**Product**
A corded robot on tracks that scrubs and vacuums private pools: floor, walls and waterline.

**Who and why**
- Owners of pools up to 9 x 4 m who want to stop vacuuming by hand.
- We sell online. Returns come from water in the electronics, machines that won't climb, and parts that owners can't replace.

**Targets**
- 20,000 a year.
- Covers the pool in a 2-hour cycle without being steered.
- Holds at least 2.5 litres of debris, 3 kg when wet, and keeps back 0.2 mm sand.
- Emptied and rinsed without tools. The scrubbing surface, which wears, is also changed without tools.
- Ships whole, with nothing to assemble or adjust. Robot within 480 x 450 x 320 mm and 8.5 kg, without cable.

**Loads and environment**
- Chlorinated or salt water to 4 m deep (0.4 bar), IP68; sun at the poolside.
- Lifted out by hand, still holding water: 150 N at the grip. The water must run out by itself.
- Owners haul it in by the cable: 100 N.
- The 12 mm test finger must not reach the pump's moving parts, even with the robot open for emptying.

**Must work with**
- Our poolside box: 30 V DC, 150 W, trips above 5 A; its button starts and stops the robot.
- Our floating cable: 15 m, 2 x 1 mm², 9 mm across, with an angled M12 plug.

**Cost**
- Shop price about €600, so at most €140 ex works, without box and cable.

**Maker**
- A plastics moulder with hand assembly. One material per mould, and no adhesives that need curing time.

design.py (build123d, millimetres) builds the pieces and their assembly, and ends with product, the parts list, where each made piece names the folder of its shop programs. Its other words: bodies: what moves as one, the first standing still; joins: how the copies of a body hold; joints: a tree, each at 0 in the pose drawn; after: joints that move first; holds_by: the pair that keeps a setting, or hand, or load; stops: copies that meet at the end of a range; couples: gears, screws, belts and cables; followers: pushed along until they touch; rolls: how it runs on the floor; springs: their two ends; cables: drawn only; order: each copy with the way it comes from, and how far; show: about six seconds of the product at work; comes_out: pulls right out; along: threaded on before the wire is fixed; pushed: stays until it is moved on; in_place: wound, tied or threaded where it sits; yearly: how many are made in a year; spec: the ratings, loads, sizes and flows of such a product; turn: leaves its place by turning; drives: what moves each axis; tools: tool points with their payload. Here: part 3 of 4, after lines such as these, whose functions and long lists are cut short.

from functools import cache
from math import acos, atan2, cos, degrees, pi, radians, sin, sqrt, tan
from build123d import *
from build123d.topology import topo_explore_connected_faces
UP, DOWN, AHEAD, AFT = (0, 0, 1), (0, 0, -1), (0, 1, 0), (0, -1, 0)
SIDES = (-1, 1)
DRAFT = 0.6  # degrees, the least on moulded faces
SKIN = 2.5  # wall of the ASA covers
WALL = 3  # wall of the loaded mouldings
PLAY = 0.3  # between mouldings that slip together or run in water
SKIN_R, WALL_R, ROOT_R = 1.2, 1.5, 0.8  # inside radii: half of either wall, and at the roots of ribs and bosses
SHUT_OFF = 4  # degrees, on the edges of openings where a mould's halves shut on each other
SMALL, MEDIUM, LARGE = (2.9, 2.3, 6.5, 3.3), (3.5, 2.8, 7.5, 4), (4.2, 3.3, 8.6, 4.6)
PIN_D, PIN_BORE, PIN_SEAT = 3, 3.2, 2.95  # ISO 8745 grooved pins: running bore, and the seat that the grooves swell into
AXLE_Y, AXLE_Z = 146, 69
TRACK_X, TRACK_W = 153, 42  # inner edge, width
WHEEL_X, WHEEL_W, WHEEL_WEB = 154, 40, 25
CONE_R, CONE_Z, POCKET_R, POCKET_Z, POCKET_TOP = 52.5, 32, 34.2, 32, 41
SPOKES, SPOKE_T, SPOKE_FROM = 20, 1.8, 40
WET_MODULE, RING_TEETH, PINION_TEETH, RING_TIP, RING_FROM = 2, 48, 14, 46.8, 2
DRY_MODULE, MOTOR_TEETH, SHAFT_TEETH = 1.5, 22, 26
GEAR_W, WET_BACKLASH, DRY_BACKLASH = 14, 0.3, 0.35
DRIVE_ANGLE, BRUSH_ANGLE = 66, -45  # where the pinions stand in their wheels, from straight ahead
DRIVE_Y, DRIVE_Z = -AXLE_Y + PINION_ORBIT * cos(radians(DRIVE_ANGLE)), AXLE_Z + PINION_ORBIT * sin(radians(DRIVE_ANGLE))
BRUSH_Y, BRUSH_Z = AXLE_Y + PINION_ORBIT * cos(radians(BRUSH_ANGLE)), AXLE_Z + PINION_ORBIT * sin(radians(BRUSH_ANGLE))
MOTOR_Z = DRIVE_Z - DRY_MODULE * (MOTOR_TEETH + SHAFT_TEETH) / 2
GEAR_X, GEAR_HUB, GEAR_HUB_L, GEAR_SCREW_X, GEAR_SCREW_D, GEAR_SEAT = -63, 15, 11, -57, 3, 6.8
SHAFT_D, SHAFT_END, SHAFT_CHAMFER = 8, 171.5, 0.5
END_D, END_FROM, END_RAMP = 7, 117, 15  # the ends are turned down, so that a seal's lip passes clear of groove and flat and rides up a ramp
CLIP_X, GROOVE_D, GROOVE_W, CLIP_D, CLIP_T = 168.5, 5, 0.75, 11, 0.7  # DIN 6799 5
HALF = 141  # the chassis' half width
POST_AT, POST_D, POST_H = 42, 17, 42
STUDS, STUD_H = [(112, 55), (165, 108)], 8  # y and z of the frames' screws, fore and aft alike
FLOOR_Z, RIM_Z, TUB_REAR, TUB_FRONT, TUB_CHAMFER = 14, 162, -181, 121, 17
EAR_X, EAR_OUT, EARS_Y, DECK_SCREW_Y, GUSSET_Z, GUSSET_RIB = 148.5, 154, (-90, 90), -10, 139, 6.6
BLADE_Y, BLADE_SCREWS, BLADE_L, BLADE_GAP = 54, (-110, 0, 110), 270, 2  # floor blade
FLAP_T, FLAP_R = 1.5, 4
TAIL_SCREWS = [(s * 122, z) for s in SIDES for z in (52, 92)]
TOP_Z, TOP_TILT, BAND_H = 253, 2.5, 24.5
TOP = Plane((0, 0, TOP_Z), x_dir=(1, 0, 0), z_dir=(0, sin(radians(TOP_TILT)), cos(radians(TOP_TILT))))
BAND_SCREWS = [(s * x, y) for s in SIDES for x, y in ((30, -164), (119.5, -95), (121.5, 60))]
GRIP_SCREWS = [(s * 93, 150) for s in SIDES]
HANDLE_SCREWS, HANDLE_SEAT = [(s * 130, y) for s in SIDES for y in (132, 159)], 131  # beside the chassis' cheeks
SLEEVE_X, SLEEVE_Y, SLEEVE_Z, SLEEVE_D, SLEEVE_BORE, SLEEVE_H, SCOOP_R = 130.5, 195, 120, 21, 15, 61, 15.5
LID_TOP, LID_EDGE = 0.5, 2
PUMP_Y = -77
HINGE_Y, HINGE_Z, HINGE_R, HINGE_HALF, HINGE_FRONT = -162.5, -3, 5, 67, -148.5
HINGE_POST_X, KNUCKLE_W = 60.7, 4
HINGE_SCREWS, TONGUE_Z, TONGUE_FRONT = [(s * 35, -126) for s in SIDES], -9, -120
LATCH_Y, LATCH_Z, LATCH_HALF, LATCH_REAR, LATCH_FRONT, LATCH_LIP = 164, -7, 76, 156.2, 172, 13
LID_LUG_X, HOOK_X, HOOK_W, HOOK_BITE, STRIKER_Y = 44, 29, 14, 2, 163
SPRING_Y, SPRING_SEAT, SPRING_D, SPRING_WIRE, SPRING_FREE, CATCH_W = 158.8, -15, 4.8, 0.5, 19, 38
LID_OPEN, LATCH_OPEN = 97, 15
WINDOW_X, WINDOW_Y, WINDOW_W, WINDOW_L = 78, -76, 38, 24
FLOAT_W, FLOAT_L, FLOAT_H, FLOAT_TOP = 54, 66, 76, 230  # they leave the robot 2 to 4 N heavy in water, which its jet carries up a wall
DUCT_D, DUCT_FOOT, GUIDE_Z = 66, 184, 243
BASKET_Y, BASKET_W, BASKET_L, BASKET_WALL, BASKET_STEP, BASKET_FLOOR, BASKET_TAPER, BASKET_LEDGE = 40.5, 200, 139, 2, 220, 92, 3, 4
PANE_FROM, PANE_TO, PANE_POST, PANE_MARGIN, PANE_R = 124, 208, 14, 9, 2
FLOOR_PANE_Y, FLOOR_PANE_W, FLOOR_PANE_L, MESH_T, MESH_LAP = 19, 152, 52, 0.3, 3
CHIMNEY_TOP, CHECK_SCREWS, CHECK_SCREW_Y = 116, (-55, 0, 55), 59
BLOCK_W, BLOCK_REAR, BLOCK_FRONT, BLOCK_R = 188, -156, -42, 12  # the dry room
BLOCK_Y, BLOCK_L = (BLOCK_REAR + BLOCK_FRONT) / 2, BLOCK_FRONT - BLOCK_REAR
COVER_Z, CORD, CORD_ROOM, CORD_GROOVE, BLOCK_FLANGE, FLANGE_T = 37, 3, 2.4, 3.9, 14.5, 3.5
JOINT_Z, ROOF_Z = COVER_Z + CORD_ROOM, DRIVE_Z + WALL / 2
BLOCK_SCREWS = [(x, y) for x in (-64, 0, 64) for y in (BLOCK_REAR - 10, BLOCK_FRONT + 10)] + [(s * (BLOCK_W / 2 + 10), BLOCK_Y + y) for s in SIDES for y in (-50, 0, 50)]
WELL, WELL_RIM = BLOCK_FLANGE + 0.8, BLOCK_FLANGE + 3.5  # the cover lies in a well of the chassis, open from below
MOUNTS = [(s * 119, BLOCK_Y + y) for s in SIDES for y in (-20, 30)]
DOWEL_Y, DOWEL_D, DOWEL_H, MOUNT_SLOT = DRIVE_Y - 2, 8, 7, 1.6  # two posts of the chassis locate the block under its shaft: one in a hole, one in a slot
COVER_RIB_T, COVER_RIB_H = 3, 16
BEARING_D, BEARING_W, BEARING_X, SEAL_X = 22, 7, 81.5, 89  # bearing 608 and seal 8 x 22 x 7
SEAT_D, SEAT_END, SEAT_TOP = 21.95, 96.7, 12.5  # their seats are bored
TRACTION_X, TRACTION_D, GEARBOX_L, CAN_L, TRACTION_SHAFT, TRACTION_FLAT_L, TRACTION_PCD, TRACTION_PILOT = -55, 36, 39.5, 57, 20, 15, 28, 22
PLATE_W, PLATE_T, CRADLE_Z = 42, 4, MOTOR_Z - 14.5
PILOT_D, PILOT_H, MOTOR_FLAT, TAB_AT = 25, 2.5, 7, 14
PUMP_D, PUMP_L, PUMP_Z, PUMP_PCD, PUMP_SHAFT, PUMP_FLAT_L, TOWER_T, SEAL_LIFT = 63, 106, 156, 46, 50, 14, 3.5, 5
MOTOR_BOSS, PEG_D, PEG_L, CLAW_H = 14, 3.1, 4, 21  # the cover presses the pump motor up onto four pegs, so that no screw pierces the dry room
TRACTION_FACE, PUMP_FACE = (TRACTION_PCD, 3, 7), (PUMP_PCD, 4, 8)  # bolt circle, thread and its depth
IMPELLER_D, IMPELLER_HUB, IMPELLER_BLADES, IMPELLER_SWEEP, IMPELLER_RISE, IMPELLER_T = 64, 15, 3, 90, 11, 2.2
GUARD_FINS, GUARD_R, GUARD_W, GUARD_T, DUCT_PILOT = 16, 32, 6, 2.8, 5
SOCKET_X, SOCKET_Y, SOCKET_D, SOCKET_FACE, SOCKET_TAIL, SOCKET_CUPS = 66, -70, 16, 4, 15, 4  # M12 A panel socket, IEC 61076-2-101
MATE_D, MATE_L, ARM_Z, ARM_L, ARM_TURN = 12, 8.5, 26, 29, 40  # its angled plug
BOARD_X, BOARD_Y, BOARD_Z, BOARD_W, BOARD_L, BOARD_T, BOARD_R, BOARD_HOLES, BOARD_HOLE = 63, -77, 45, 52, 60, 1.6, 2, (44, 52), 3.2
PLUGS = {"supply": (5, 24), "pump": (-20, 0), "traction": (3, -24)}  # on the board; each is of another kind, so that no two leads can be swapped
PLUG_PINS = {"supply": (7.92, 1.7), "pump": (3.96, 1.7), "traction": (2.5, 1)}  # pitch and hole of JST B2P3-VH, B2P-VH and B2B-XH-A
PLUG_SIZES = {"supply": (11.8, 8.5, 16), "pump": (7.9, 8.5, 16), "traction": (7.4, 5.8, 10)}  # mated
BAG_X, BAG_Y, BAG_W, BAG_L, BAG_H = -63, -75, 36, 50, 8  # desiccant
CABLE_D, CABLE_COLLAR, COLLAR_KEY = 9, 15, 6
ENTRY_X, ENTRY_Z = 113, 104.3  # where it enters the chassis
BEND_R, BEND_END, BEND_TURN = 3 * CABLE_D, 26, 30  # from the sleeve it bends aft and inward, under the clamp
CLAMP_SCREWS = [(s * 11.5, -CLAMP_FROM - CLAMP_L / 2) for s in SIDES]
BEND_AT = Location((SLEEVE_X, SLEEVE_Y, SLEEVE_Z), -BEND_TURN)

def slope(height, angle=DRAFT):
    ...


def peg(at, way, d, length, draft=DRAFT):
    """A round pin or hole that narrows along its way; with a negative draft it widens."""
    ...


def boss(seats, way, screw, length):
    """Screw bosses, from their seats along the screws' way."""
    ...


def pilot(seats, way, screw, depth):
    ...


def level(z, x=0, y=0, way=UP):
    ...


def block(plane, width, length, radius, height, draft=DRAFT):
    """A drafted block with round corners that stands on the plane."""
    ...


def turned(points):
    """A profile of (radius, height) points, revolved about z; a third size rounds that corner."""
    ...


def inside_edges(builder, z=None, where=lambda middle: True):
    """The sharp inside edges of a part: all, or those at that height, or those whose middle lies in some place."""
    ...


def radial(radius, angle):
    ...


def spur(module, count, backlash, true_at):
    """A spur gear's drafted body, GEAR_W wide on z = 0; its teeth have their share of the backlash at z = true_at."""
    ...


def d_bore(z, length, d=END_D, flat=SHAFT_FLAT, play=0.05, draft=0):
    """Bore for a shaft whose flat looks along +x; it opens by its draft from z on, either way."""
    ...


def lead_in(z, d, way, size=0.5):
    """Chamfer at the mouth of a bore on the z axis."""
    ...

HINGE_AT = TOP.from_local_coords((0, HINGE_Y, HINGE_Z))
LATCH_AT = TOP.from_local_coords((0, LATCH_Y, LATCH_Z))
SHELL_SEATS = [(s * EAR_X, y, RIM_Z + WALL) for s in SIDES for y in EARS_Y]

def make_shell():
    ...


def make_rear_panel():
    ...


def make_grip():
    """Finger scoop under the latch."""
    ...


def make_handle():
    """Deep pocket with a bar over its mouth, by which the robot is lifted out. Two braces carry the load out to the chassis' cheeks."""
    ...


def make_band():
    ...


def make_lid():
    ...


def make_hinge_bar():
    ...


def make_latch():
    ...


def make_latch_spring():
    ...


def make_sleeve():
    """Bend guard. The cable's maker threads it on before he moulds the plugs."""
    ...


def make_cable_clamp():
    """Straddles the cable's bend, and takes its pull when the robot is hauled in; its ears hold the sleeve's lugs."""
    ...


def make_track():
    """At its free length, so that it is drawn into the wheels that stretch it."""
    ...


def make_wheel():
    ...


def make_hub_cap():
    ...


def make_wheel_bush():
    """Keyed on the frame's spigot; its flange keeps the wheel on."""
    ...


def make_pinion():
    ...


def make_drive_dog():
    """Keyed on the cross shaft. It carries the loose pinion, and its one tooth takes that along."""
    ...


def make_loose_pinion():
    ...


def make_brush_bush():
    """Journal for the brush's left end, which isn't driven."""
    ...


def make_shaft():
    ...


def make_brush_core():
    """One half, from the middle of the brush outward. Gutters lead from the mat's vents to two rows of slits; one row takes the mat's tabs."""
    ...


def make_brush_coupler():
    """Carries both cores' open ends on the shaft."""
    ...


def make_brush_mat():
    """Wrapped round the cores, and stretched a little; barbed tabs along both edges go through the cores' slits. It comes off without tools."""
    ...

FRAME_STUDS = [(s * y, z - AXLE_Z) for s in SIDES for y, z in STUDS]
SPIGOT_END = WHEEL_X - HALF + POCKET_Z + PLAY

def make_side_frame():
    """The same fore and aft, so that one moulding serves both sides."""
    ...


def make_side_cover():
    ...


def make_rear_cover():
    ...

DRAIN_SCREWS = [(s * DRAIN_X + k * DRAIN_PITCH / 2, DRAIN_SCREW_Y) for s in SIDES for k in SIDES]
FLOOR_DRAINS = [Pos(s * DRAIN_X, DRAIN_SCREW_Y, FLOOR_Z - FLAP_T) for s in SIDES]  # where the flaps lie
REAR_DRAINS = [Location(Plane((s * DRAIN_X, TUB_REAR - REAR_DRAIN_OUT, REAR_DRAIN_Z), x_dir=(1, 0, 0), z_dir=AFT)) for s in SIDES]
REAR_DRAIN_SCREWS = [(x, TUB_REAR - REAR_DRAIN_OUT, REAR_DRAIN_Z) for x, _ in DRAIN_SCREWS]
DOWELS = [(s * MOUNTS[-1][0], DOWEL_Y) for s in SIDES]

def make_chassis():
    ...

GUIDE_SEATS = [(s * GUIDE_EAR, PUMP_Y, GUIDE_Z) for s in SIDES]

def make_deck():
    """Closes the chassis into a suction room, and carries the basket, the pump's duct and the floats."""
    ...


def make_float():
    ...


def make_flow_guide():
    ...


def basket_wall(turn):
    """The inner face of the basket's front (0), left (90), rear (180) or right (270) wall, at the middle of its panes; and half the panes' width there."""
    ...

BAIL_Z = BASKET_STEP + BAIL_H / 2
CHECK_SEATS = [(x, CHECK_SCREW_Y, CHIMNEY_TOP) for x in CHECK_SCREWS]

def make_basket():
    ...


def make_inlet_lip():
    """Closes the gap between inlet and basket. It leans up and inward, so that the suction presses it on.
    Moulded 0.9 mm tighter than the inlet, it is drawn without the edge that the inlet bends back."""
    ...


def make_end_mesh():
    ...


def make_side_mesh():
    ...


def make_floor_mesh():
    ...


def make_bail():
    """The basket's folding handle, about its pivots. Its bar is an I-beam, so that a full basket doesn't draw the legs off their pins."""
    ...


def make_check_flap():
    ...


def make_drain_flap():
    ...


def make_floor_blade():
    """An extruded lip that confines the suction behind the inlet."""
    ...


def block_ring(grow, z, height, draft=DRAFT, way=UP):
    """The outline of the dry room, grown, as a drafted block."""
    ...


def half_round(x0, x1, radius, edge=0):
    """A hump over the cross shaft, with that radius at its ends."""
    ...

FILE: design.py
def housing_body(grow=0):
    """The dry room, or grown by the wall, the housing: a box, a tower for the pump motor, a tunnel and a hump for shaft and gear."""
    with BuildPart() as body:
        add(block_ring(grow, JOINT_Z, ROOF_Z - WALL + grow - JOINT_Z))
        fillet(body.edges().group_by(Axis.Z)[-1], WALL_R + grow)
        add(peg((0, PUMP_Y, PUMP_Z + grow * TOWER_T / WALL), DOWN, PUMP_D + 1 + 2 * grow, PUMP_Z - DRIVE_Z + 8, -DRAFT))
        fillet(inside_edges(body), WALL_R)
        add(half_round(-BEARING_X + 1, BEARING_X - 1, SHAFT_D / 2 + 2.5 + grow))
        add(half_round(GEAR_X - GEAR_W - 2 - grow, GEAR_X + GEAR_HUB_L + 2 + grow, DRY_MODULE * (SHAFT_TEETH / 2 + 1) + 1.5 + grow, WALL_R + grow))
    return body.part


PUMP_PEGS = [(k * PUMP_PCD / 2 * sqrt(0.5), PUMP_Y + s * PUMP_PCD / 2 * sqrt(0.5), PUMP_Z) for s in SIDES for k in SIDES]
PUMP_FOOT = PUMP_Z - PUMP_L - CORD_ROOM  # its rubber ring lies here

def make_motor_housing():
    seats, end = [(x, y, JOINT_Z) for x, y in BLOCK_SCREWS], SEAT_END
    with BuildPart() as housing:
        add(housing_body(WALL))
        add(block_ring(WELL_RIM, JOINT_Z, FLANGE_T))
        with BuildSketch(level(JOINT_Z)):  # feet
            for rear, front in ((DOWEL_Y, MOUNTS[0][1]), (MOUNTS[1][1], MOUNTS[1][1])):
                with Locations((0, (rear + front) / 2)):
                    RectangleRounded(2 * MOUNTS[-1][0] + 16, front - rear + 14, 6)
            with Locations(*MOUNTS):
                SlotCenterToCenter(MOUNT_SLOT, LARGE[3], mode=Mode.SUBTRACT)
            with Locations(DOWELS[0]):
                Circle(DOWEL_D / 2 + 0.05, mode=Mode.SUBTRACT)
            with Locations(DOWELS[1]):
                SlotCenterToCenter(MOUNT_SLOT, DOWEL_D + 0.1, mode=Mode.SUBTRACT)
        extrude(amount=WALL)
        add(boss([(x, y, JOINT_Z + 14) for x, y in BLOCK_SCREWS], DOWN, MEDIUM, 12))
        add(peg((0, PUMP_Y, PUMP_Z + 1), UP, BEARING_D + 7, SEAT_TOP - 1))
        fillet(inside_edges(housing, JOINT_Z + FLANGE_T) + inside_edges(housing, PUMP_Z + TOWER_T), WALL_R)
        with Locations((0, PUMP_Y, PUMP_Z + 1)):  # fins keep fingers from the impeller while the basket is out
            with PolarLocations(GUARD_R, GUARD_FINS):
                add(block(level(0), GUARD_W, GUARD_T, 0, DUCT_FOOT - PUMP_Z - 2))
            with PolarLocations(DUCT_D / 2 - 1.7, 4):  # four of them centre the deck's duct on the impeller
                add(block(level(DUCT_FOOT - PUMP_Z - 2), 3.2, GUARD_T - 0.8, 0, DUCT_PILOT + 1))
        add(housing_body(), mode=Mode.SUBTRACT)
        fillet(inside_edges(housing, PUMP_Z), 1)  # clears the pump motor's chamfer
        with Locations(*PUMP_PEGS):  # take the motor's torque by its face holes
            add(turned([(0, 0), (PEG_D / 2, 0), (PEG_D / 2 - 0.05, 1 - PEG_L), (PEG_D / 2 - 0.6, -PEG_L), (0, -PEG_L)]))
        add(block(level(DRIVE_Z - 12, 2 - BEARING_X - 8, DRIVE_Y, DOWN), 16, SKIN, 0, DRIVE_Z - MOTOR_Z - 9))  # keeps the motor's gear on its shaft
        add(pilot(seats, UP, MEDIUM, 12), mode=Mode.SUBTRACT)
        sides, hub = [Location(Plane((0, DRIVE_Y, DRIVE_Z), z_dir=(s, 0, 0))) for s in SIDES], BEARING_D / 2 + 3.2
        add([along * turned([(0, BEARING_X - 2), (hub, BEARING_X - 2), (hub, end), (0, end)]) for along in sides])
        fillet(inside_edges(housing, where=lambda p: abs(p.Y - DRIVE_Y) < hub + 0.5 and abs(p.X) > BEARING_X - 1.5 and p.Z > MOTOR_Z), ROOT_R)
        fillet(inside_edges(housing, where=lambda p: abs(p.Y - DRIVE_Y) < 1 and p.Z > DRIVE_Z + SHAFT_D / 2 + 2 + WALL), WALL_R)  # the tunnel's ends
        for along in sides:  # seats for a bearing and a seal
            add(along * turned([(0, BEARING_X - 3), (SHAFT_D / 2 + 2.6, BEARING_X - 3), (SHAFT_D / 2 + 2.8, BEARING_X), (SEAT_D / 2, BEARING_X), (SEAT_D / 2, end - 0.7), (SEAT_D / 2 + 0.7, end + 1), (0, end + 1)]), mode=Mode.SUBTRACT)
        add(Pos(0, PUMP_Y, PUMP_Z) * turned([(0, 0), (PILOT_D / 2 + 0.4, 0), (PILOT_D / 2 + 0.05, 0.4), (PILOT_D / 2 + 0.05, PILOT_H + 0.1), (SHAFT_D / 2 + 1, PILOT_H + 0.1), (SHAFT_D / 2 + 1, SEAL_LIFT),
                                             (SEAT_D / 2, SEAL_LIFT), (SEAT_D / 2, SEAT_TOP - 0.7), (SEAT_D / 2 + 0.3, SEAT_TOP), (0, SEAT_TOP)]), mode=Mode.SUBTRACT)
        add(peg((SOCKET_X, SOCKET_Y, ROOF_Z), DOWN, SOCKET_D + 0.2, WALL, 0), mode=Mode.SUBTRACT)
    return housing.part


BOARD_SEATS = [(BOARD_X + k * BOARD_HOLES[0] / 2, BOARD_Y + s * BOARD_HOLES[1] / 2, BOARD_Z) for s in SIDES for k in SIDES]
TRACTION_HOLES = [(k * TRACTION_PCD / 2 * sqrt(0.5), s * TRACTION_PCD / 2 * sqrt(0.5)) for s in SIDES for k in SIDES]


def make_motor_cover():
    face = Plane((TRACTION_X, DRIVE_Y, MOTOR_Z), x_dir=(0, 1, 0), z_dir=(-1, 0, 0))
    with BuildPart() as fittings:  # what stands on the dry room's floor
        add(block_ring(1, COVER_Z, 2, way=DOWN))
        with BuildSketch(Plane.YZ.offset(TRACTION_X)):  # carries the traction motor
            Polygon(*[(DRIVE_Y + s * (PLATE_W / 2 - slope(z - COVER_Z, 1)), z) for s, z in ((-1, COVER_Z - 1), (1, COVER_Z - 1), (1, MOTOR_Z + 19), (-1, MOTOR_Z + 19))], align=None)
        extrude(amount=-PLATE_T)
        add([peg(face.origin, face.z_dir, TRACTION_PILOT + 0.1, PLATE_T, -DRAFT)] + [peg(face.from_local_coords(hole), face.z_dir, 3.4, PLATE_T, -DRAFT) for hole in TRACTION_HOLES], mode=Mode.SUBTRACT)
        cradle = block(level(COVER_Z, TRACTION_X + GEARBOX_L + 25, DRIVE_Y), WALL, 26, 0, CRADLE_Z - COVER_Z, 1)
        add(cradle - peg((0, DRIVE_Y, MOTOR_Z), (1, 0, 0), TRACTION_D + 0.1, 60, 0))
        with Locations((0, PUMP_Y, COVER_Z)):  # a post for the pump motor's rubber ring, and four claws round its can
            r, seat = MOTOR_BOSS / 2, PUMP_FOOT - COVER_Z
            add(turned([(r + 0.3, 0), (r + 4.4, 0), (r + 4.2, seat + 1.2), (r + 3.3, seat + 1.2), (r + 3.2, seat), (r + 0.5, seat)]))
            with PolarLocations(PUMP_D / 2 + 3, 4, 45):
                add(block(level(0), 6, WALL, 0, CLAW_H))
        nest = level(COVER_Z, BAG_X, BAG_Y)
        add(block(nest, BAG_W + 4, BAG_L + 4, 5, BAG_H - 2) - block(nest, BAG_W - 0.15, BAG_L - 0.15, 3, BAG_H - 2, -DRAFT))  # grips the desiccant
        add(boss(BOARD_SEATS, DOWN, SMALL, BOARD_Z - COVER_Z + 1))
        fillet(inside_edges(fittings, COVER_Z), ROOT_R)
    with BuildPart() as cover:
        add(block_ring(BLOCK_FLANGE, COVER_Z, WALL, way=DOWN))
        add(block_ring(-0.2, COVER_Z, CORD_ROOM + 2.5, 2) - block_ring(-2.2, COVER_Z, CORD_ROOM + 2.5, -2))  # spigot, and the O-ring's inner wall
        add(block_ring(CORD_GROOVE + 1.8, COVER_Z, CORD_ROOM, 2) - block_ring(CORD_GROOVE - 0.2, COVER_Z, CORD_ROOM, -2))
        fillet(inside_edges(cover, COVER_Z), ROOT_R)
        add([peg((x, y, JOINT_Z), DOWN, MEDIUM[2], CORD_ROOM + 1, -2) for x, y in BLOCK_SCREWS])
        add([peg((x, y, COVER_Z - WALL), UP, MEDIUM[3], WALL + CORD_ROOM) for x, y in BLOCK_SCREWS], mode=Mode.SUBTRACT)
        with GridLocations(BLOCK_W / 6, 0, 6, 1):  # deep ribs against the water's pressure, which would close the gears' mesh
            add(block(level(COVER_Z - WALL, y=BLOCK_Y, way=DOWN), COVER_RIB_T, BLOCK_L + 2 * BLOCK_FLANGE - 18, 0, COVER_RIB_H, 1))
        fillet(inside_edges(cover, COVER_Z - WALL), ROOT_R)
        add(fittings.part)
        add(pilot(BOARD_SEATS, DOWN, SMALL, BOARD_Z - COVER_Z + 0.8), mode=Mode.SUBTRACT)
    return cover.part


def make_o_ring():
    grow = CORD_GROOVE / 2 - 0.2
    with BuildPart() as ring:
        with BuildSketch(mode=Mode.PRIVATE) as path:
            RectangleRounded(BLOCK_W + 2 * grow, BLOCK_L + 2 * grow, BLOCK_R + grow)
        with BuildSketch(Plane.XZ):
            with Locations((BLOCK_W / 2 + grow, 0)):
                Circle(CORD / 2)
        sweep(path=path.sketch.wire())
    return ring.part


def make_motor_ring():
    with BuildPart() as rubber:
        Torus((MOTOR_BOSS + CORD) / 2, CORD / 2)
    return rubber.part


def dry_gear(count):
    """A gear, cored from its thin face. The pair runs thick face against thin, so that their drafts cancel."""
    root = DRY_MODULE * (count / 2 - 1.25)
    with BuildPart() as gear:
        add(spur(DRY_MODULE, count, DRY_BACKLASH, GEAR_W / 2))
        add(turned([(GEAR_HUB / 2, WALL, WALL_R), (root - 2.9, WALL, WALL_R), (root - 2.7, GEAR_W + 1), (GEAR_HUB / 2 - 0.2, GEAR_W + 1)]), mode=Mode.SUBTRACT)
    return gear.part


def make_motor_gear():
    with BuildPart() as gear:
        add([dry_gear(MOTOR_TEETH), peg((0, 0, GEAR_W), UP, GEAR_HUB - 0.4, 2)])
        add([d_bore(0, GEAR_W + 2, SHAFT_D, MOTOR_FLAT, -0.1), lead_in(GEAR_W + 2, SHAFT_D, DOWN)], mode=Mode.SUBTRACT)
    return gear.part


def make_shaft_gear():
    with BuildPart() as gear:
        add([dry_gear(SHAFT_TEETH), peg((0, 0, 0), DOWN, GEAR_HUB, GEAR_HUB_L)])
        fillet(inside_edges(gear, 0), WALL_R)
        add([peg((0, 0, 0), UP, SHAFT_D + 0.05, GEAR_W, -DRAFT), peg((0, 0, 0), DOWN, SHAFT_D + 0.05, GEAR_HUB_L, -DRAFT), lead_in(-GEAR_HUB_L, SHAFT_D, UP)], mode=Mode.SUBTRACT)
        z = GEAR_X - GEAR_SCREW_X  # a screw goes through both walls of the hub, and its head has a flat seat
        add([peg((-GEAR_HUB, 0, z), (1, 0, 0), GEAR_SCREW_D + 0.1, 2 * GEAR_HUB, 0), peg((GEAR_SEAT, 0, z), (1, 0, 0), 2 * GEAR_SCREW_D + PLAY, 2, 0)], mode=Mode.SUBTRACT)
    return gear.part


def blade_section(angle, inner, outer, low, high, flare=0):
    """A cut along the radius. With a flare, its foot stands further out, and further from the blade's middle."""
    spread = slope(high - low, flare)
    aside = spread * (1 + 2 * angle / IMPELLER_SWEEP)
    return Rot(0, 0, angle) * Wire.make_polygon([(inner, aside, low), (outer + spread, aside, low), (outer, 0, high), (inner, 0, high)])


def blade_steps():
    """Angles along a blade, and the height of its underside there."""
    return [(-IMPELLER_SWEEP * k / 6, 2 + IMPELLER_RISE * k / 6) for k in range(7)]


def under_blade(inner, outer, foot):
    """The wedge between z = foot and the middle of a blade."""
    return Solid.make_loft([blade_section(a, inner, outer, foot, z + IMPELLER_T / 2, SHUT_OFF) for a, z in blade_steps()])


def make_impeller():
    """Left-hand blades: turning anticlockwise from above, it lifts the water and tightens its screw."""
    with BuildPart() as impeller:
        add(turned([(0, 0), (IMPELLER_HUB / 2 + 0.1, 0), (IMPELLER_HUB / 2 - 0.1, PUMP_FLAT_L + WALL - 1), (IMPELLER_HUB / 2 - 1.1, PUMP_FLAT_L + WALL), (0, PUMP_FLAT_L + WALL)]))
        with PolarLocations(0, IMPELLER_BLADES):
            add(under_blade(IMPELLER_HUB / 2 - 2, IMPELLER_HUB, 0) & peg((0, 0, 0), UP, IMPELLER_HUB + 0.3, PUMP_FLAT_L + 1, -1))  # under a blade the hub's draft runs the other way
            add(Solid.make_loft([blade_section(a, IMPELLER_HUB / 2 - 1.5, IMPELLER_D / 2, z, z + IMPELLER_T) for a, z in blade_steps()]))
        add([d_bore(PUMP_FLAT_L, -PUMP_FLAT_L, SHAFT_D, MOTOR_FLAT, draft=DRAFT), lead_in(0, SHAFT_D, UP), peg((0, 0, PUMP_FLAT_L), UP, 4.3, WALL, 0)], mode=Mode.SUBTRACT)
    return impeller.part


def make_board():
    with BuildPart() as board:
        with BuildSketch():
            RectangleRounded(BOARD_W, BOARD_L, BOARD_R)
            with GridLocations(*BOARD_HOLES, 2, 2):
                Circle(BOARD_HOLE / 2, mode=Mode.SUBTRACT)
            for plug, (pitch, hole) in PLUG_PINS.items():
                with Locations(PLUGS[plug]):
                    with GridLocations(pitch, 0, 2, 1):
                        Circle(hole / 2, mode=Mode.SUBTRACT)
        extrude(amount=BOARD_T)
    return board.part


# ---------------------------------------------------------------- bought parts


def motor_shaft(length, flat_length):
    with BuildPart() as shaft:
        add(turned([(0, -8), (SHAFT_D / 2, -8), (SHAFT_D / 2, length - 0.5), (SHAFT_D / 2 - 0.5, length), (0, length)]))
        with Locations((MOTOR_FLAT, 0, length - flat_length / 2)):
            Box(SHAFT_D, SHAFT_D, flat_length, mode=Mode.SUBTRACT)
    return shaft.part


def motor_case(d, length, joints, pilot_d, circle, screw_d, screw_deep):
    """Front face on z = 0, with its pilot, four tapped holes, rear bearing and two tabs."""
    r = d / 2
    grooves = [point for z in joints for point in ((r, -z + 0.4), (r - 0.5, -z), (r, -z - 0.4))]
    with BuildPart() as case:
        add(turned([(SHAFT_D / 2 + 0.1, PILOT_H), (pilot_d / 2, PILOT_H), (pilot_d / 2, 0), (r - 0.5, 0), (r, -0.5), *grooves, (r, 1.5 - length), (r - 1.5, -length), (MOTOR_BOSS / 2, -length), (MOTOR_BOSS / 2, -length - 2), (0, -length - 2),
                    (0, -8.2), (SHAFT_D / 2 + 0.1, -8.2)]))
        with PolarLocations(circle / 2, 4, 45):
            Cylinder(screw_d / 2, 2 * screw_deep, mode=Mode.SUBTRACT)
        with Locations(*[(0, s * TAB_AT, -length - 2.5) for s in SIDES]):
            Box(4.8, 0.8, 6)
    return case.part


def make_traction_motor():
    return motor_case(TRACTION_D, GEARBOX_L + CAN_L, (9, GEARBOX_L - 2, GEARBOX_L + 2), TRACTION_PILOT, *TRACTION_FACE)


def make_traction_shaft():
    return motor_shaft(TRACTION_SHAFT, TRACTION_FLAT_L)


def make_pump_motor():
    return motor_case(PUMP_D, PUMP_L, (12, PUMP_L - 20), PILOT_D, *PUMP_FACE)


def make_pump_shaft():
    with BuildPart() as shaft:
        add(motor_shaft(PUMP_SHAFT, PUMP_FLAT_L))
        add(peg((0, 0, PUMP_SHAFT), DOWN, 4, 10, 0), mode=Mode.SUBTRACT)
        with BuildSketch(Plane.XZ):  # the flat runs out in a ramp, for the seal's lip
            flat, z = MOTOR_FLAT - SHAFT_D / 2, PUMP_SHAFT - PUMP_FLAT_L
            Polygon((flat, z), (flat + 2, z - 2 / tan(radians(END_RAMP))), (flat + 2, z), align=None)
        extrude(amount=SHAFT_D, both=True, mode=Mode.SUBTRACT)
    return shaft.part


def ring(bore, outside, height):
    with BuildPart() as part:
        with BuildSketch():
            Circle(outside / 2)
            Circle(bore / 2, mode=Mode.SUBTRACT)
        extrude(amount=height)
    return part.part


def make_bearing_inner():
    return ring(SHAFT_D, 12.5, BEARING_W)


def make_bearing_outer():
    return ring(12.7, BEARING_D, BEARING_W)


def make_shaft_seal():
    """Two lips; the sprung one faces the water at +z."""
    r, h, w = SHAFT_D / 2, (BEARING_D - SHAFT_D) / 2, BEARING_W
    case = [(0.93, 0), (1, 0.1), (1, 0.9), (0.93, 1), (0.76, 1), (0.72, 0.95), (0.72, 0.28)]
    lips = [(0.3, 0.28), (0.25, 0.42), (0.4, 0.6), (0.4, 0.75), (0.3, 0.95), (0.23, 0.95), (0, 0.72), (0.2, 0.28), (0, 0.1), (0, 0.04), (0.22, 0)]
    return turned([(r + a * h, b * w) for a, b in case + lips])


def hexagon(flats, bore, z, height):
    with BuildPart() as nut:
        with BuildSketch(level(z)):
            RegularPolygon(flats / 2, 6, major_radius=False)
            Circle(bore / 2, mode=Mode.SUBTRACT)
        extrude(amount=height)
    return nut.part


def make_supply_socket():
    """Its flange seals on the housing with a rubber ring; two contacts carry each pole."""
    with BuildPart() as socket:
        add(turned([(0, -SOCKET_TAIL), (SOCKET_D / 2, -SOCKET_TAIL), (SOCKET_D / 2, 0), (10, 0), (10, SOCKET_FACE), (MATE_D / 2, SOCKET_FACE), (MATE_D / 2, SOCKET_FACE - 9), (0, SOCKET_FACE - 9)]))
        with BuildSketch(level(-SOCKET_TAIL)):
            with PolarLocations(2.75, 4, 45):
                Circle(0.8)
        extrude(amount=-SOCKET_CUPS)
    return socket.part


def make_socket_nut():
    return hexagon(19, SOCKET_D, 0, 3)


def make_cable_plug():
    with BuildPart() as plug:  # its screw ring and its body are drawn as one
        add(turned([(0, 0), (MATE_D / 2, 0), (MATE_D / 2, MATE_L), (10, MATE_L), (10, 14), (9.5, 14), (9.5, ARM_Z + 7.5), (7.5, ARM_Z + 9.5), (0, ARM_Z + 9.5)]))
        add(peg((0, 0, ARM_Z), (1, 0, 0), 16, ARM_L, 3))
    return plug.part


def make_cable_collar():
    """Moulded on the cable. It bears on the chassis' front wall when the cable is pulled, and its key lies in the wall's slot, so that no twist reaches the plug."""
    with BuildPart() as collar:
        add(ring(CABLE_D, CABLE_COLLAR, 8))
        add(block(level(0, y=COLLAR_KEY - 2, way=DOWN), CABLE_D, 4, 0.5, WALL + 0.5, 0))
        Cylinder(CABLE_D / 2, 3 * WALL, mode=Mode.SUBTRACT)
    return collar.part


def mated_plug(width, depth, height):
    """A keyed plug, locked in its header."""
    with BuildPart() as plug:
        with Locations((0, 0, height / 2)):
            Box(width, depth, height)
        with Locations((0, -depth / 2 - 0.75, height / 2 + 2)):
            Box(4, 1.5, height - 6)
    return plug.part


def make_plug():
    """The pump motor's."""
    return mated_plug(*PLUG_SIZES["pump"])


def make_supply_plug():
    return mated_plug(*PLUG_SIZES["supply"])


def make_traction_plug():
    return mated_plug(*PLUG_SIZES["traction"])


def make_desiccant():
    with BuildPart() as bag:
        with BuildSketch():
            RectangleRounded(BAG_W, BAG_L, 3)
        extrude(amount=BAG_H)
        fillet(bag.faces().filter_by(Plane.XY).edges(), 2)
    return bag.part


def make_circlip():
    with BuildPart() as clip:
        add(ring(GROOVE_D, CLIP_D, CLIP_T))
        with BuildSketch():
            Polygon((0, -1.9), (CLIP_D, -3.1), (CLIP_D, 3.1), (0, 1.9), align=None)
        extrude(amount=CLIP_T, mode=Mode.SUBTRACT)
    return clip.part


def make_pin(length):
    # a grooved pin's three grooves are left off
    r = PIN_D / 2
    return turned([(0, 0), (r - 0.3, 0), (r, 0.3), (r, length - 0.3), (r - 0.3, length), (0, length)])


def make_screw(d, length, pointed=True):
    """Pan head with a cross recess."""
    head, high = (0.95 * d, 0.8 * d) if pointed else {3: (2.8, 2.4), 4: (4, 3.1)}[d]
    tip = [(0.1 * d, -length), (d / 2, 0.8 * d - length)] if pointed else [(0.39 * d, -length), (d / 2, 0.12 * d - length)]
    with BuildPart() as screw:
        add(turned([(0, -length), *tip, (d / 2, 0), (head, 0), (head, 0.45 * high), (0.85 * head, 0.8 * high), (0.6 * head, high), (0, high)]))
        with BuildSketch(level(high)):
            Rectangle(d, 0.22 * d)
            Rectangle(0.22 * d, d)
        extrude(amount=-0.55 * high, mode=Mode.SUBTRACT)
    return screw.part


# ---------------------------------------------------------------- places


def across(x, y, z, turn=0, way=None):
    """On an axis across the robot: the piece's z points outward, its x so many degrees up from straight ahead."""
    return Location(Plane((x, y, z), x_dir=(0, cos(radians(turn)), sin(radians(turn))), z_dir=(way or (1 if x > 0 else -1), 0, 0)))


def heads(seats, way):
    """Screws whose heads look that way."""
    return [Location(Plane(seat, z_dir=way)) for seat in seats]


def in_ring(angle):
    """The turn at which a pinion meshes with its wheel at that angle."""
    return angle - ((angle - WHEEL_TURN) % (360 / RING_TEETH)) * RING_TEETH / PINION_TEETH


WHEEL_TURN = 3 * 360 / SPOKES
SHAFT_TURN = in_ring(DRIVE_ANGLE) + 9 * 360 / PINION_TEETH
BRUSH_TURN = in_ring(BRUSH_ANGLE) - 360 / PINION_TEETH
MOTOR_TURN = 90 - (SHAFT_TURN + 90 - 180 / SHAFT_TEETH) * SHAFT_TEETH / MOTOR_TEETH
WHEELS = [(s, y) for y in (-AXLE_Y, AXLE_Y) for s in SIDES]  # rear left, rear right, front left, front right
SHAFTS = [(DRIVE_Y, DRIVE_Z, SHAFT_TURN), (BRUSH_Y, BRUSH_Z, BRUSH_TURN)]
ON_TOP, ON_BOARD = TOP.location, Location((BOARD_X, BOARD_Y, BOARD_Z + BOARD_T))
FRAMES = [across(s * HALF, 0, AXLE_Z, 90 - 90 * s) for s in SIDES]
TRACTION_AT = across(TRACTION_X, DRIVE_Y, MOTOR_Z)
PUMP_AT = Location((0, PUMP_Y, PUMP_Z))
IMPELLER_Z = PUMP_Z + PUMP_SHAFT - PUMP_FLAT_L
SCREW_WAY = Vector(0, cos(radians(SHAFT_TURN)), sin(radians(SHAFT_TURN)))
DRIVE_ENDS, BRUSH_ENDS = ([across(s * (WHEEL_X + PLAY), y, z, turn) for s in SIDES] for y, z, turn in SHAFTS)
PLUG_AT = Location((SOCKET_X, SOCKET_Y, ROOF_Z + SOCKET_FACE - MATE_L), ARM_TURN)
HINGE_PIN, SHORT_PIN = 12, 8

if __name__ == "__main__":
    frame, cover, track, wheel, bush, cap = make_side_frame(), make_side_cover(), make_track(), make_wheel(), make_wheel_bush(), make_hub_cap()
    shaft, pinion, circlip, core = make_shaft(), make_pinion(), make_circlip(), make_brush_core()
    inner, outer, seal = make_bearing_inner(), make_bearing_outer(), make_shaft_seal()
    foam, drain_flap, end_mesh, side_mesh = make_float(), make_drain_flap(), make_end_mesh(), make_side_mesh()
    hinge_pin, short_pin = make_pin(HINGE_PIN), make_pin(SHORT_PIN)
    small, medium, long_medium, large, long_large, m3 = (make_screw(*size) for size in ((2.9, 9.5), (3.5, 13), (3.5, 16), (4.2, 13), (4.2, 19), (3, 8, False)))
    assembly = Compound(children=[
        Location() * make_chassis(),  # Chassis-1
        Location((0, -AXLE_Y, AXLE_Z)) * make_rear_cover(),  # Rear cover-1
        *[seat * medium for seat in heads([(x, TUB_REAR + 2.4 + slope(RIM_Z - z, 0.55) + 0.03, z) for x, z in TAIL_SCREWS], AHEAD)],  # Rear screw
        Location((0, BLADE_Y, FLOOR_Z)) * make_floor_blade(),  # Floor blade-1
        *[place * drain_flap for place in FLOOR_DRAINS + REAR_DRAINS],  # Drain flap
        *[seat * Pos(0, 0, FLAP_T) * small for seat in heads(REAR_DRAIN_SCREWS, AFT)],  # Drain screw
        *[seat * small for seat in heads([(x, BLADE_Y, FLOOR_Z - 2) for x in BLADE_SCREWS] + [(x, y, FLOOR_Z - FLAP_T) for x, y in DRAIN_SCREWS], DOWN)],  # Floor screw
        Location() * make_motor_housing(),  # Motor housing-1
        Location() * make_motor_cover(),  # Motor cover-1
        Location((0, BLOCK_Y, COVER_Z + CORD_ROOM / 2)) * make_o_ring(),  # O-ring-1
        *[seat * long_medium for seat in heads([(x, y, COVER_Z - WALL) for x, y in BLOCK_SCREWS], DOWN)],  # Block screw
        *[seat * large for seat in heads([(x, y, JOINT_Z + WALL) for x, y in MOUNTS], UP)],  # Mount screw
        TRACTION_AT * make_traction_motor(),  # Traction motor-1
        across(TRACTION_X, DRIVE_Y, MOTOR_Z, MOTOR_TURN) * make_traction_shaft(),  # Traction shaft-1
        across(GEAR_X - GEAR_W, DRIVE_Y, MOTOR_Z, MOTOR_TURN, 1) * make_motor_gear(),  # Motor gear-1
        *[TRACTION_AT * Pos(x, y, PLATE_T) * m3 for x, y in TRACTION_HOLES],  # Traction screw
        *[across(0, y, z, turn, 1) * shaft for y, z, turn in SHAFTS],  # Shaft
        across(GEAR_X, DRIVE_Y, DRIVE_Z, SHAFT_TURN) * make_shaft_gear(),  # Shaft gear-1
        Location(Plane(Vector(GEAR_SCREW_X, DRIVE_Y, DRIVE_Z) + SCREW_WAY * GEAR_SEAT, z_dir=SCREW_WAY)) * make_screw(GEAR_SCREW_D, 16, False),  # Gear screw-1
        *[across(s * BEARING_X, DRIVE_Y, DRIVE_Z) * inner for s in SIDES],  # Bearing inner ring
        *[across(s * BEARING_X, DRIVE_Y, DRIVE_Z) * outer for s in SIDES],  # Bearing outer ring
        *[place * seal for place in [across(s * SEAL_X, DRIVE_Y, DRIVE_Z) for s in SIDES] + [PUMP_AT * Pos(0, 0, SEAL_LIFT)]],  # Shaft seal
        PUMP_AT * make_pump_motor(),  # Pump motor-1
        PUMP_AT * make_pump_shaft(),  # Pump shaft-1
        Location((0, PUMP_Y, PUMP_FOOT + CORD_ROOM / 2)) * make_motor_ring(),  # Motor ring-1
        Location((0, PUMP_Y, IMPELLER_Z)) * make_impeller(),  # Impeller-1
        Location((0, PUMP_Y, IMPELLER_Z + PUMP_FLAT_L + WALL)) * make_screw(4, 10, False),  # Impeller screw-1
        Location((BOARD_X, BOARD_Y, BOARD_Z)) * make_board(),  # Board-1
        *[Location((x, y, z + BOARD_T)) * small for x, y, z in BOARD_SEATS],  # Board screw
        ON_BOARD * Pos(*PLUGS["supply"]) * make_supply_plug(),  # Supply plug-1
        ON_BOARD * Pos(*PLUGS["pump"]) * make_plug(),  # Plug-1
        ON_BOARD * Pos(*PLUGS["traction"]) * make_traction_plug(),  # Traction plug-1
        Location((BAG_X, BAG_Y, COVER_Z)) * make_desiccant(),  # Desiccant-1
        Location((SOCKET_X, SOCKET_Y, ROOF_Z)) * make_supply_socket(),  # Supply socket-1
        Location((SOCKET_X, SOCKET_Y, ROOF_Z - WALL - 3)) * make_socket_nut(),  # Socket nut-1
        PLUG_AT * make_cable_plug(),  # Cable plug-1
        Location(Plane((ENTRY_X, TUB_FRONT - 4, ENTRY_Z), x_dir=(1, 0, 0), z_dir=AFT)) * make_cable_collar(),  # Cable collar-1
        Location((SLEEVE_X, SLEEVE_Y, SLEEVE_Z)) * make_sleeve(),  # Cable sleeve-1
        BEND_AT * make_cable_clamp(),  # Cable clamp-1
        *[BEND_AT * Pos(x, y, WALL) * long_medium for x, y in CLAMP_SCREWS],  # Clamp screw
        Location() * make_handle(),  # Handle-1
        *[seat * large for seat in heads([(x, y, HANDLE_SEAT + WALL) for x, y in HANDLE_SCREWS], UP)],  # Handle screw
        Location() * make_deck(),  # Deck-1
        *[seat * medium for seat in heads([(s * (HALF + 4), DECK_SCREW_Y, RIM_Z + WALL) for s in SIDES], UP)],  # Deck screw
        *[Location((s * WINDOW_X, WINDOW_Y, FLOAT_TOP)) * foam for s in SIDES],  # Float
        Location((0, PUMP_Y, GUIDE_Z)) * make_flow_guide(),  # Flow guide-1
        *[Location((x, y, z + SKIN)) * small for x, y, z in GUIDE_SEATS],  # Guide screw
        Location() * make_basket(),  # Basket-1
        Location() * make_inlet_lip(),  # Inlet lip-1
        *[basket_wall(turn)[0] * side * end_mesh for turn in (0, 180) for side in (Location(), Pos(0, 0, MESH_T) * Rot(0, 180, 0))],  # End mesh
        *[basket_wall(turn)[0] * side_mesh for turn in (90, 270)],  # Side mesh
        Location((0, FLOOR_PANE_Y, BASKET_FLOOR + BASKET_WALL)) * make_floor_mesh(),  # Floor mesh-1
        Location((0, CHECK_SCREW_Y, CHIMNEY_TOP)) * make_check_flap(),  # Check flap-1
        *[Location((x, y, z + FLAP_T)) * small for x, y, z in CHECK_SEATS],  # Flap screw
        Location((0, BASKET_Y, BAIL_Z)) * make_bail(),  # Bail-1
        *[across(s * (BASKET_W / 2 - SHORT_PIN), BASKET_Y, BAIL_Z) * short_pin for s in SIDES],  # Bail pin
        Location() * make_shell(),  # Shell-1
        *[seat * long_large for seat in heads([(x, y, RIM_Z - WALL - 0.1) for x, y, _ in SHELL_SEATS], DOWN)],  # Shell screw
        Location() * make_rear_panel(),  # Rear panel-1
        Location() * make_grip(),  # Grip-1
        ON_TOP * make_band(),  # Band-1
        *[ON_TOP * seat * medium for seat in heads([(x, y, -BAND_H - SKIN) for x, y in BAND_SCREWS] + [(x, y, -BAND_H - 2 * SKIN) for x, y in GRIP_SCREWS], DOWN)],  # Band screw
        ON_TOP * make_lid(),  # Lid-1
        ON_TOP * make_hinge_bar(),  # Hinge bar-1
        *[ON_TOP * seat * small for seat in heads([(x, y, TONGUE_Z - WALL) for x, y in HINGE_SCREWS], DOWN)],  # Hinge screw
        *[ON_TOP * across(s * (HINGE_POST_X - HINGE_PIN / 2), HINGE_Y, HINGE_Z) * hinge_pin for s in SIDES],  # Hinge pin
        ON_TOP * make_latch(),  # Latch-1

        *[ON_TOP * across(s * (LID_LUG_X - KNUCKLE_W / 2), LATCH_Y, LATCH_Z) * short_pin for s in SIDES],  # Latch pin
        ON_TOP * Pos(0, SPRING_Y, SPRING_SEAT) * make_latch_spring(),  # Latch spring-1
        *[place * frame for place in FRAMES],  # Side frame
        *[place * cover for place in FRAMES],  # Side cover
        *[place * seat * medium for place in FRAMES for seat in heads([(s * POST_AT, 0, POST_H - SKIN) for s in SIDES], DOWN)],  # Cover screw
        *[place * Pos(x, y, STUD_H + SKIN) * large for place in FRAMES for x, y in FRAME_STUDS],  # Frame screw
        *[across(0, BRUSH_Y, BRUSH_Z, BRUSH_TURN, s) * core for s in SIDES],  # Brush core
        across(0, BRUSH_Y, BRUSH_Z, BRUSH_TURN, 1) * make_brush_coupler(),  # Brush coupler-1
        across(0, BRUSH_Y, BRUSH_Z, BRUSH_TURN, 1) * make_brush_mat(),  # Brush mat-1
        *[place * pinion for place in (DRIVE_ENDS[0], BRUSH_ENDS[1])],  # Pinion
        DRIVE_ENDS[1] * make_loose_pinion(),  # Loose pinion-1
        DRIVE_ENDS[1] * make_drive_dog(),  # Drive dog-1
        BRUSH_ENDS[0] * make_brush_bush(),  # Brush bush-1
        *[across(s * CLIP_X, y, z, turn) * circlip for y, z, turn in SHAFTS for s in SIDES],  # Circlip
        *[across(s * WHEEL_X, y, AXLE_Z, WHEEL_TURN) * wheel for s, y in WHEELS],  # Wheel
        *[across(s * WHEEL_X, y, AXLE_Z) * bush for s, y in WHEELS],  # Wheel bush
        *[across(s * (HALF + SPIGOT_END + SKIN), y, AXLE_Z) * large for s, y in WHEELS],  # Wheel screw
        *[across(s * WHEEL_X, y, AXLE_Z, WHEEL_TURN) * cap for s, y in WHEELS],  # Hub cap
        *[across(s * TRACK_X, 0, AXLE_Z) * track for s in SIDES],  # Track
    ])


# ---------------------------------------------------------------- product


def copies(name, first, last=None):
    """Copies 1 to first, or first to last."""
    return [f"{name}-{k}" for k in (range(first, last + 1) if last else range(1, first + 1))]


def made(name, material, finish, **more):
    return {name: {"folder": name.lower().replace(" ", "_"), "material": material, "finish": finish, **more}}


def bought(name, kind, material, finish, grams, **more):
    return {name: {"bought": kind, "material": material, "finish": finish, "grams": grams, **more}}


def standard(kind, *names):
    return {name: {"bought": kind, "material": "stainless steel 316", "finish": "stainless steel"} for name in names}


def thread(male, d, pitch, start, end):
    return {"male": male, "d": d, "pitch": pitch, "from": list(start), "to": list(end)}


def face_holes(circle, d, deep):
    return [thread(False, d, {3: 0.5, 4: 0.7}[d], (*at, 0), (*at, -deep)) for at in (tuple(radial(circle / 2, radians(45 + 90 * k)))[:2] for k in range(4))]


def put(names, way, travel):
    return {"put": [names] if isinstance(names, str) else names, "from": list(way), "travel": travel}


def hinge(name, at, on="frame", axis=(1, 0, 0), **more):
    return {"name": name, "type": "hinge", "on": on, "moves": name, "at": list(at), "axis": list(axis), **more}


def cable(d, colour, *points):
    """Through (point, direction) pairs on the frame."""
    return {"d": d, "finish": colour, "through": [["frame", list(at), list(way)] for at, way in points]}


def pole(plug, s):
    return tuple(ON_BOARD.position + PLUGS[plug] + (s * PLUG_PINS[plug][0] / 2, 0, PLUG_SIZES[plug][2]))


GREY, BLACK, GLOSS, ORANGE, WHITE = "#77777b plastic", "#232325 plastic", "#0c0c0e plastic", "#f79410 plastic", "#ecebe8 plastic"
TRACTION = "brushed DC motor with a 51:1 planetary gearbox, 36 mm round, 24 V, 110 rpm, 1.5 N m, 1 A"
PUMP = "brushed DC motor 63 mm, 24 V, 70 W, 2800 rpm, 0.24 N m, with two ball bearings, a stainless shaft and a thermal cut-out"
FLOATING = "floating supply cable 15 m, 2 x 1 mm2, 9 mm across, with a moulded collar and an angled M12 A plug, IP68"
LEFT, RIGHT, TOP_UP, TOP_DOWN = (-1, 0, 0), (1, 0, 0), tuple(TOP.z_dir), tuple(-TOP.z_dir)
OUTWARD = ((1, LEFT), (2, RIGHT))
BOARD_PLUGS = ["Supply plug-1", "Plug-1", "Traction plug-1"]
WHEEL_NAMES = ["rear left", "rear right", "front left", "front right"]
TRACTION_TABS, PUMP_TABS = TRACTION_X + GEARBOX_L + CAN_L + 5.5, PUMP_Z - PUMP_L - 4
ARM_WAY, BEND_WAY = radial(1, radians(ARM_TURN)), -BEND_AT.y_axis.direction
BEND_FOOT = (BEND_AT * Pos(0, -BEND_END, ENTRY_Z - SLEEVE_Z)).position
BEND_TOP = BEND_FOOT - BEND_WAY * BEND_R + (0, 0, BEND_R)

product = {
    "name": "Tracked pool cleaner",
    "yearly": 20000,
    "pieces": {
        **made("Chassis", "PP", BLACK), **made("Rear cover", "PP", BLACK), **made("Deck", "PP", BLACK), **made("Flow guide", "PP", "#3a3a3c plastic"),
        **made("Shell", "ASA", GREY), **made("Band", "ASA", GREY), **made("Rear panel", "ASA", GREY), **made("Grip", "ASA", ORANGE), **made("Handle", "ASA", ORANGE),
        **made("Lid", "ASA", GLOSS), **made("Hinge bar", "ASA", GLOSS), **made("Latch", "acetal (POM)", GLOSS), **made("Latch spring", "stainless steel 304", "stainless steel"),
        **made("Side frame", "PP-GF30", BLACK), **made("Side cover", "ASA", GREY), **made("Wheel", "PP", "#343436 plastic"), **made("Wheel bush", "acetal (POM)", WHITE),
        **made("Hub cap", "ASA", GREY), **made("Track", "TPU", "#262627 rubber"), **made("Pinion", "acetal (POM)", WHITE), **made("Loose pinion", "acetal (POM)", WHITE),
        **made("Drive dog", "acetal (POM)", WHITE), **made("Brush bush", "acetal (POM)", WHITE), **made("Cable clamp", "PP-GF30", BLACK),
        **made("Shaft", "stainless steel 316", "stainless steel", threads=[thread(False, GEAR_SCREW_D, 0.5, (SHAFT_D / 2, 0, GEAR_SCREW_X), (-SHAFT_D / 2, 0, GEAR_SCREW_X))]),
        **made("Brush core", "PP", BLACK), **made("Brush coupler", "PP", BLACK), **made("Brush mat", "TPE", "#dcdad8 rubber"),
        **made("Motor housing", "PP-GF30", BLACK), **made("Motor cover", "PP-GF30", BLACK), **made("Motor gear", "PA6", WHITE), **made("Shaft gear", "acetal (POM)", WHITE),
        **made("Impeller", "PP-GF30", "#77777b plastic"), **made("Board", "FR4", "green"), **made("Float", "foam", "#b4b4b4 foam"),
        **made("Basket", "PP", BLACK), **made("Bail", "PP-GF30", BLACK), **made("End mesh", "fabric", "white fabric"), **made("Side mesh", "fabric", "white fabric"), **made("Floor mesh", "fabric", "white fabric"),
        **made("Check flap", "rubber EPDM", "black rubber"), **made("Drain flap", "rubber EPDM", "black rubber"), **made("Floor blade", "TPE", "black rubber"), **made("Inlet lip", "TPE", "black rubber"), **made("Cable sleeve", "TPE", "#303032 rubber"),
        **bought("Traction motor", TRACTION, "steel and zinc", "zinc steel", 397, threads=face_holes(*TRACTION_FACE)), **bought("Traction shaft", TRACTION, "steel C45", "steel", 11),
        **bought("Pump motor", PUMP, "steel", "zinc steel", 1250, threads=face_holes(*PUMP_FACE)),
        **bought("Pump shaft", PUMP, "stainless steel 316", "stainless steel", 22, threads=[thread(False, 4, 0.7, (0, 0, PUMP_SHAFT), (0, 0, PUMP_SHAFT - 10))]),
        "Bearing inner ring": {"bought": "BEARING 608"}, "Bearing outer ring": {"bought": "BEARING 608"},
        **bought("Shaft seal", "rotary shaft seal 8 x 22 x 7, pressure lip and dust lip, NBR, stainless spring", "rubber NBR", "black rubber", 5),
        **bought("O-ring", "O-ring 186 x 3, NBR 70", "rubber NBR", "black rubber", 5), **bought("Motor ring", f"ORING {MOTOR_BOSS}x{CORD}", "rubber NBR", "black rubber", 0.5),
        **bought("Supply socket", "M12 A panel socket, 4 contacts of 4 A, IP68", "stainless steel 316", "stainless steel", 20,
                 threads=[thread(True, SOCKET_D, 1.5, (0, 0, 0), (0, 0, -SOCKET_TAIL)), thread(False, MATE_D, 1, (0, 0, SOCKET_FACE), (0, 0, SOCKET_FACE - 9))]),
        **bought("Socket nut", "locknut M16 x 1.5", "stainless steel 316", "stainless steel", 2.8, threads=[thread(False, SOCKET_D, 1.5, (0, 0, 0), (0, 0, 3))]),
        **bought("Cable plug", FLOATING, "TPU", BLACK, 23, threads=[thread(True, MATE_D, 1, (0, 0, MATE_L), (0, 0, 0))]), **bought("Cable collar", FLOATING, "TPU", BLACK, 1),
        **bought("Supply plug", "JST VH three-way header without its middle pin, with keyed plug, 10 A", "pa6", WHITE, 1.5), **bought("Plug", "JST VH two-way header with keyed plug, 10 A", "pa6", WHITE, 1),
        **bought("Traction plug", "JST XH two-way header with keyed plug, 3 A", "pa6", WHITE, 0.4), **bought("Desiccant", "silica gel bag 10 g", "paper", "#c9a877", 10),
        **standard("TAPPING 2.9x9.5", "Floor screw", "Drain screw", "Board screw", "Guide screw", "Flap screw", "Hinge screw"),
        **standard("TAPPING 3.5x13", "Rear screw", "Deck screw", "Band screw", "Cover screw"), **standard("TAPPING 3.5x16", "Block screw", "Clamp screw"),
        **standard("TAPPING 4.2x13", "Mount screw", "Handle screw", "Frame screw", "Wheel screw"), **standard("TAPPING 4.2x19", "Shell screw"),
        **standard("ISO7045 M3x8", "Traction screw"), **standard("ISO7045 M3x16", "Gear screw"), **standard("ISO7045 M4x10", "Impeller screw"),  # each with a locking patch on its thread
        **standard(f"DIN6799 {GROOVE_D}", "Circlip"),
        **standard(f"half-length grooved pin 3 x {HINGE_PIN}, ISO 8745", "Hinge pin"), **standard(f"half-length grooved pin 3 x {SHORT_PIN}, ISO 8745", "Bail pin", "Latch pin"),
    },
    "bodies": {
        "frame": ["Chassis-1"],
        "traction": ["Traction shaft-1", "Motor gear-1"],
        "cross shaft": ["Shaft-1", "Shaft gear-1", "Gear screw-1", *copies("Bearing inner ring", 2), "Pinion-1", "Drive dog-1", *copies("Circlip", 2)],
        "loose pinion": ["Loose pinion-1"],
        **{name: [f"Wheel-{k}", f"Hub cap-{k}"] for k, name in enumerate(WHEEL_NAMES, 1)},
        "brush": ["Shaft-2", *copies("Brush core", 2), "Brush coupler-1", "Brush mat-1", "Pinion-2", "Brush bush-1", *copies("Circlip", 3, 4)],
        "impeller": ["Pump shaft-1", "Impeller-1", "Impeller screw-1"],
        "lid": ["Lid-1", "Hinge bar-1", *copies("Hinge screw", 2), *copies("Hinge pin", 2), "Latch spring-1"],
        "latch": ["Latch-1", *copies("Latch pin", 2)],
        "basket": ["Basket-1", "Inlet lip-1", *copies("End mesh", 4), *copies("Side mesh", 2), "Floor mesh-1", "Check flap-1", *copies("Flap screw", 3)],
        "bail": ["Bail-1", *copies("Bail pin", 2)],
    },
    "joins": [
        ["Rear panel-1", "Shell-1", "weld"], ["Motor gear-1", "Traction shaft-1", "press"], ["Shaft seal-3", "Motor housing-1", "press"],
        ["Desiccant-1", "Motor cover-1", "press"],  # the soft bag is stuffed into a nest 2 mm smaller, and is drawn squeezed
        *[[f"Bearing inner ring-{k}", "Shaft-1", "press"] for k in (1, 2)],  # a push fit on h6; the circlips locate the shaft
        *[[core, "Brush coupler-1", "weld"] for core in copies("Brush core", 2)],  # ultrasonic, on the shaft
        *[[f"{a}-{k}", b, "press"] for k in (1, 2) for a, b in (
            ("Bearing outer ring", "Motor housing-1"), ("Shaft seal", "Motor housing-1"), ("Float", "Deck-1"), ("Hinge pin", "Hinge bar-1"), ("Latch pin", "Latch-1"), ("Bail pin", "Bail-1"))],
        *[[f"Hub cap-{k}", f"Wheel-{k}", "snap"] for k in range(1, 5)],  # about 20 N to push on; a blade under the rim prises it off with 100 N
        *[[mesh, "Basket-1", "weld"] for mesh in (*copies("End mesh", 4), *copies("Side mesh", 2), "Floor mesh-1")],  # only the frame melts, into the weave
        ["Inlet lip-1", "Basket-1", "weld"],  # by hot plate, all round; this TPE has a PP base
        *[[plug, "Board-1", "solder"] for plug in BOARD_PLUGS],  # the header is soldered and its plug pulls off; they are drawn as one
    ],
    "joints": [
        hinge("traction", (TRACTION_X, DRIVE_Y, MOTOR_Z)),
        hinge("cross shaft", (0, DRIVE_Y, DRIVE_Z)),
        hinge("loose pinion", (WHEEL_X + GEAR_W / 2, DRIVE_Y, DRIVE_Z)),
        *[hinge(name, (s * (WHEEL_X + POCKET_Z / 2), y, AXLE_Z)) for name, (s, y) in zip(WHEEL_NAMES, WHEELS)],
        hinge("brush", (0, BRUSH_Y, BRUSH_Z)),
        hinge("impeller", (0, PUMP_Y, PUMP_Z), axis=UP),
        hinge("lid", HINGE_AT, range=[0, LID_OPEN], after={"latch": LATCH_OPEN}, holds_by="hand"),
        hinge("latch", LATCH_AT, on="lid", range=[0, LATCH_OPEN]),
        {"name": "basket", "type": "slide", "on": "frame", "moves": "basket", "at": [0, BASKET_Y, BASKET_STEP], "axis": list(UP), "range": [0, 170], "comes_out": True, "holds_by": "hand",
         "after": {"latch": LATCH_OPEN, "lid": LID_OPEN}},
        hinge("bail", (0, BASKET_Y, BAIL_Z), on="basket", range=[0, 180], after={"latch": LATCH_OPEN, "lid": LID_OPEN}, holds_by="hand"),
    ],
    "stops": [
        {"joint": "lid", "at": 0, "between": ["Lid-1", "Band-1"]}, {"joint": "lid", "at": LID_OPEN, "between": ["Hinge bar-1", "Band-1"]},
        {"joint": "latch", "at": 0, "between": ["Latch-1", "Lid-1"]}, {"joint": "latch", "at": LATCH_OPEN, "between": ["Latch-1", "Lid-1"]},
        {"joint": "basket", "at": 0, "between": ["Basket-1", "Deck-1"]},
        {"joint": "bail", "at": 0, "between": ["Bail-1", "Basket-1"]}, {"joint": "bail", "at": 180, "between": ["Bail-1", "Basket-1"]},
    ],
    # 110 rpm at the gear motor gives 93 rpm at cross shaft and brush, 27 rpm at the wheels, and 0.18 m/s; its rated torque gives 5 N m there, of which about 2 are needed.
    "couples": [
        {"follows": "cross shaft", "drive": "traction", "ratio": -MOTOR_TEETH / SHAFT_TEETH, "between": ["Shaft gear-1", "Motor gear-1"]},
        {"follows": "rear left", "drive": "cross shaft", "ratio": PINION_TEETH / RING_TEETH, "between": ["Wheel-1", "Pinion-1"]},
        {"follows": "rear right", "drive": "loose pinion", "ratio": PINION_TEETH / RING_TEETH, "between": ["Wheel-2", "Loose pinion-1"]},
        *[{"follows": WHEEL_NAMES[k + 2], "drive": WHEEL_NAMES[k], "between": [f"Wheel-{k + 3}", f"Wheel-{k + 1}"], "belt": f"Track-{k + 1}"} for k in (0, 1)],
        {"follows": "brush", "drive": "front right", "ratio": RING_TEETH / PINION_TEETH, "between": ["Pinion-2", "Wheel-4"]},
    ],
    "followers": [{"joint": "loose pinion", "between": ["Loose pinion-1", "Drive dog-1"], "pushed": True}],
    "rolls": {"along": list(AHEAD), "wheels": [[WHEEL_NAMES[k - 1], f"Wheel-{k}"] for k in (1, 3)], "driven_by": "rear left"},
    "springs": [{"copy": "Latch spring-1", "from": ["lid", list(TOP.from_local_coords((0, SPRING_Y, SPRING_SEAT)))], "to": ["latch", list(TOP.from_local_coords((0, SPRING_Y, LID_TOP - SKIN)))]}],
    "drives": [
        {"joint": "traction", "by": ["Traction motor-1", "Traction shaft-1"], "rated": 1.5, "peak": 1.7, "speed": 660, "brake": False},
        {"joint": "impeller", "by": ["Pump motor-1", "Pump shaft-1"], "rated": 0.24, "peak": 0.4, "speed": 16800, "brake": False},
    ],
    "tools": [{"on": "Basket-1", "at": [0, BASKET_Y, PANE_FROM], "payload_kg": 3}],
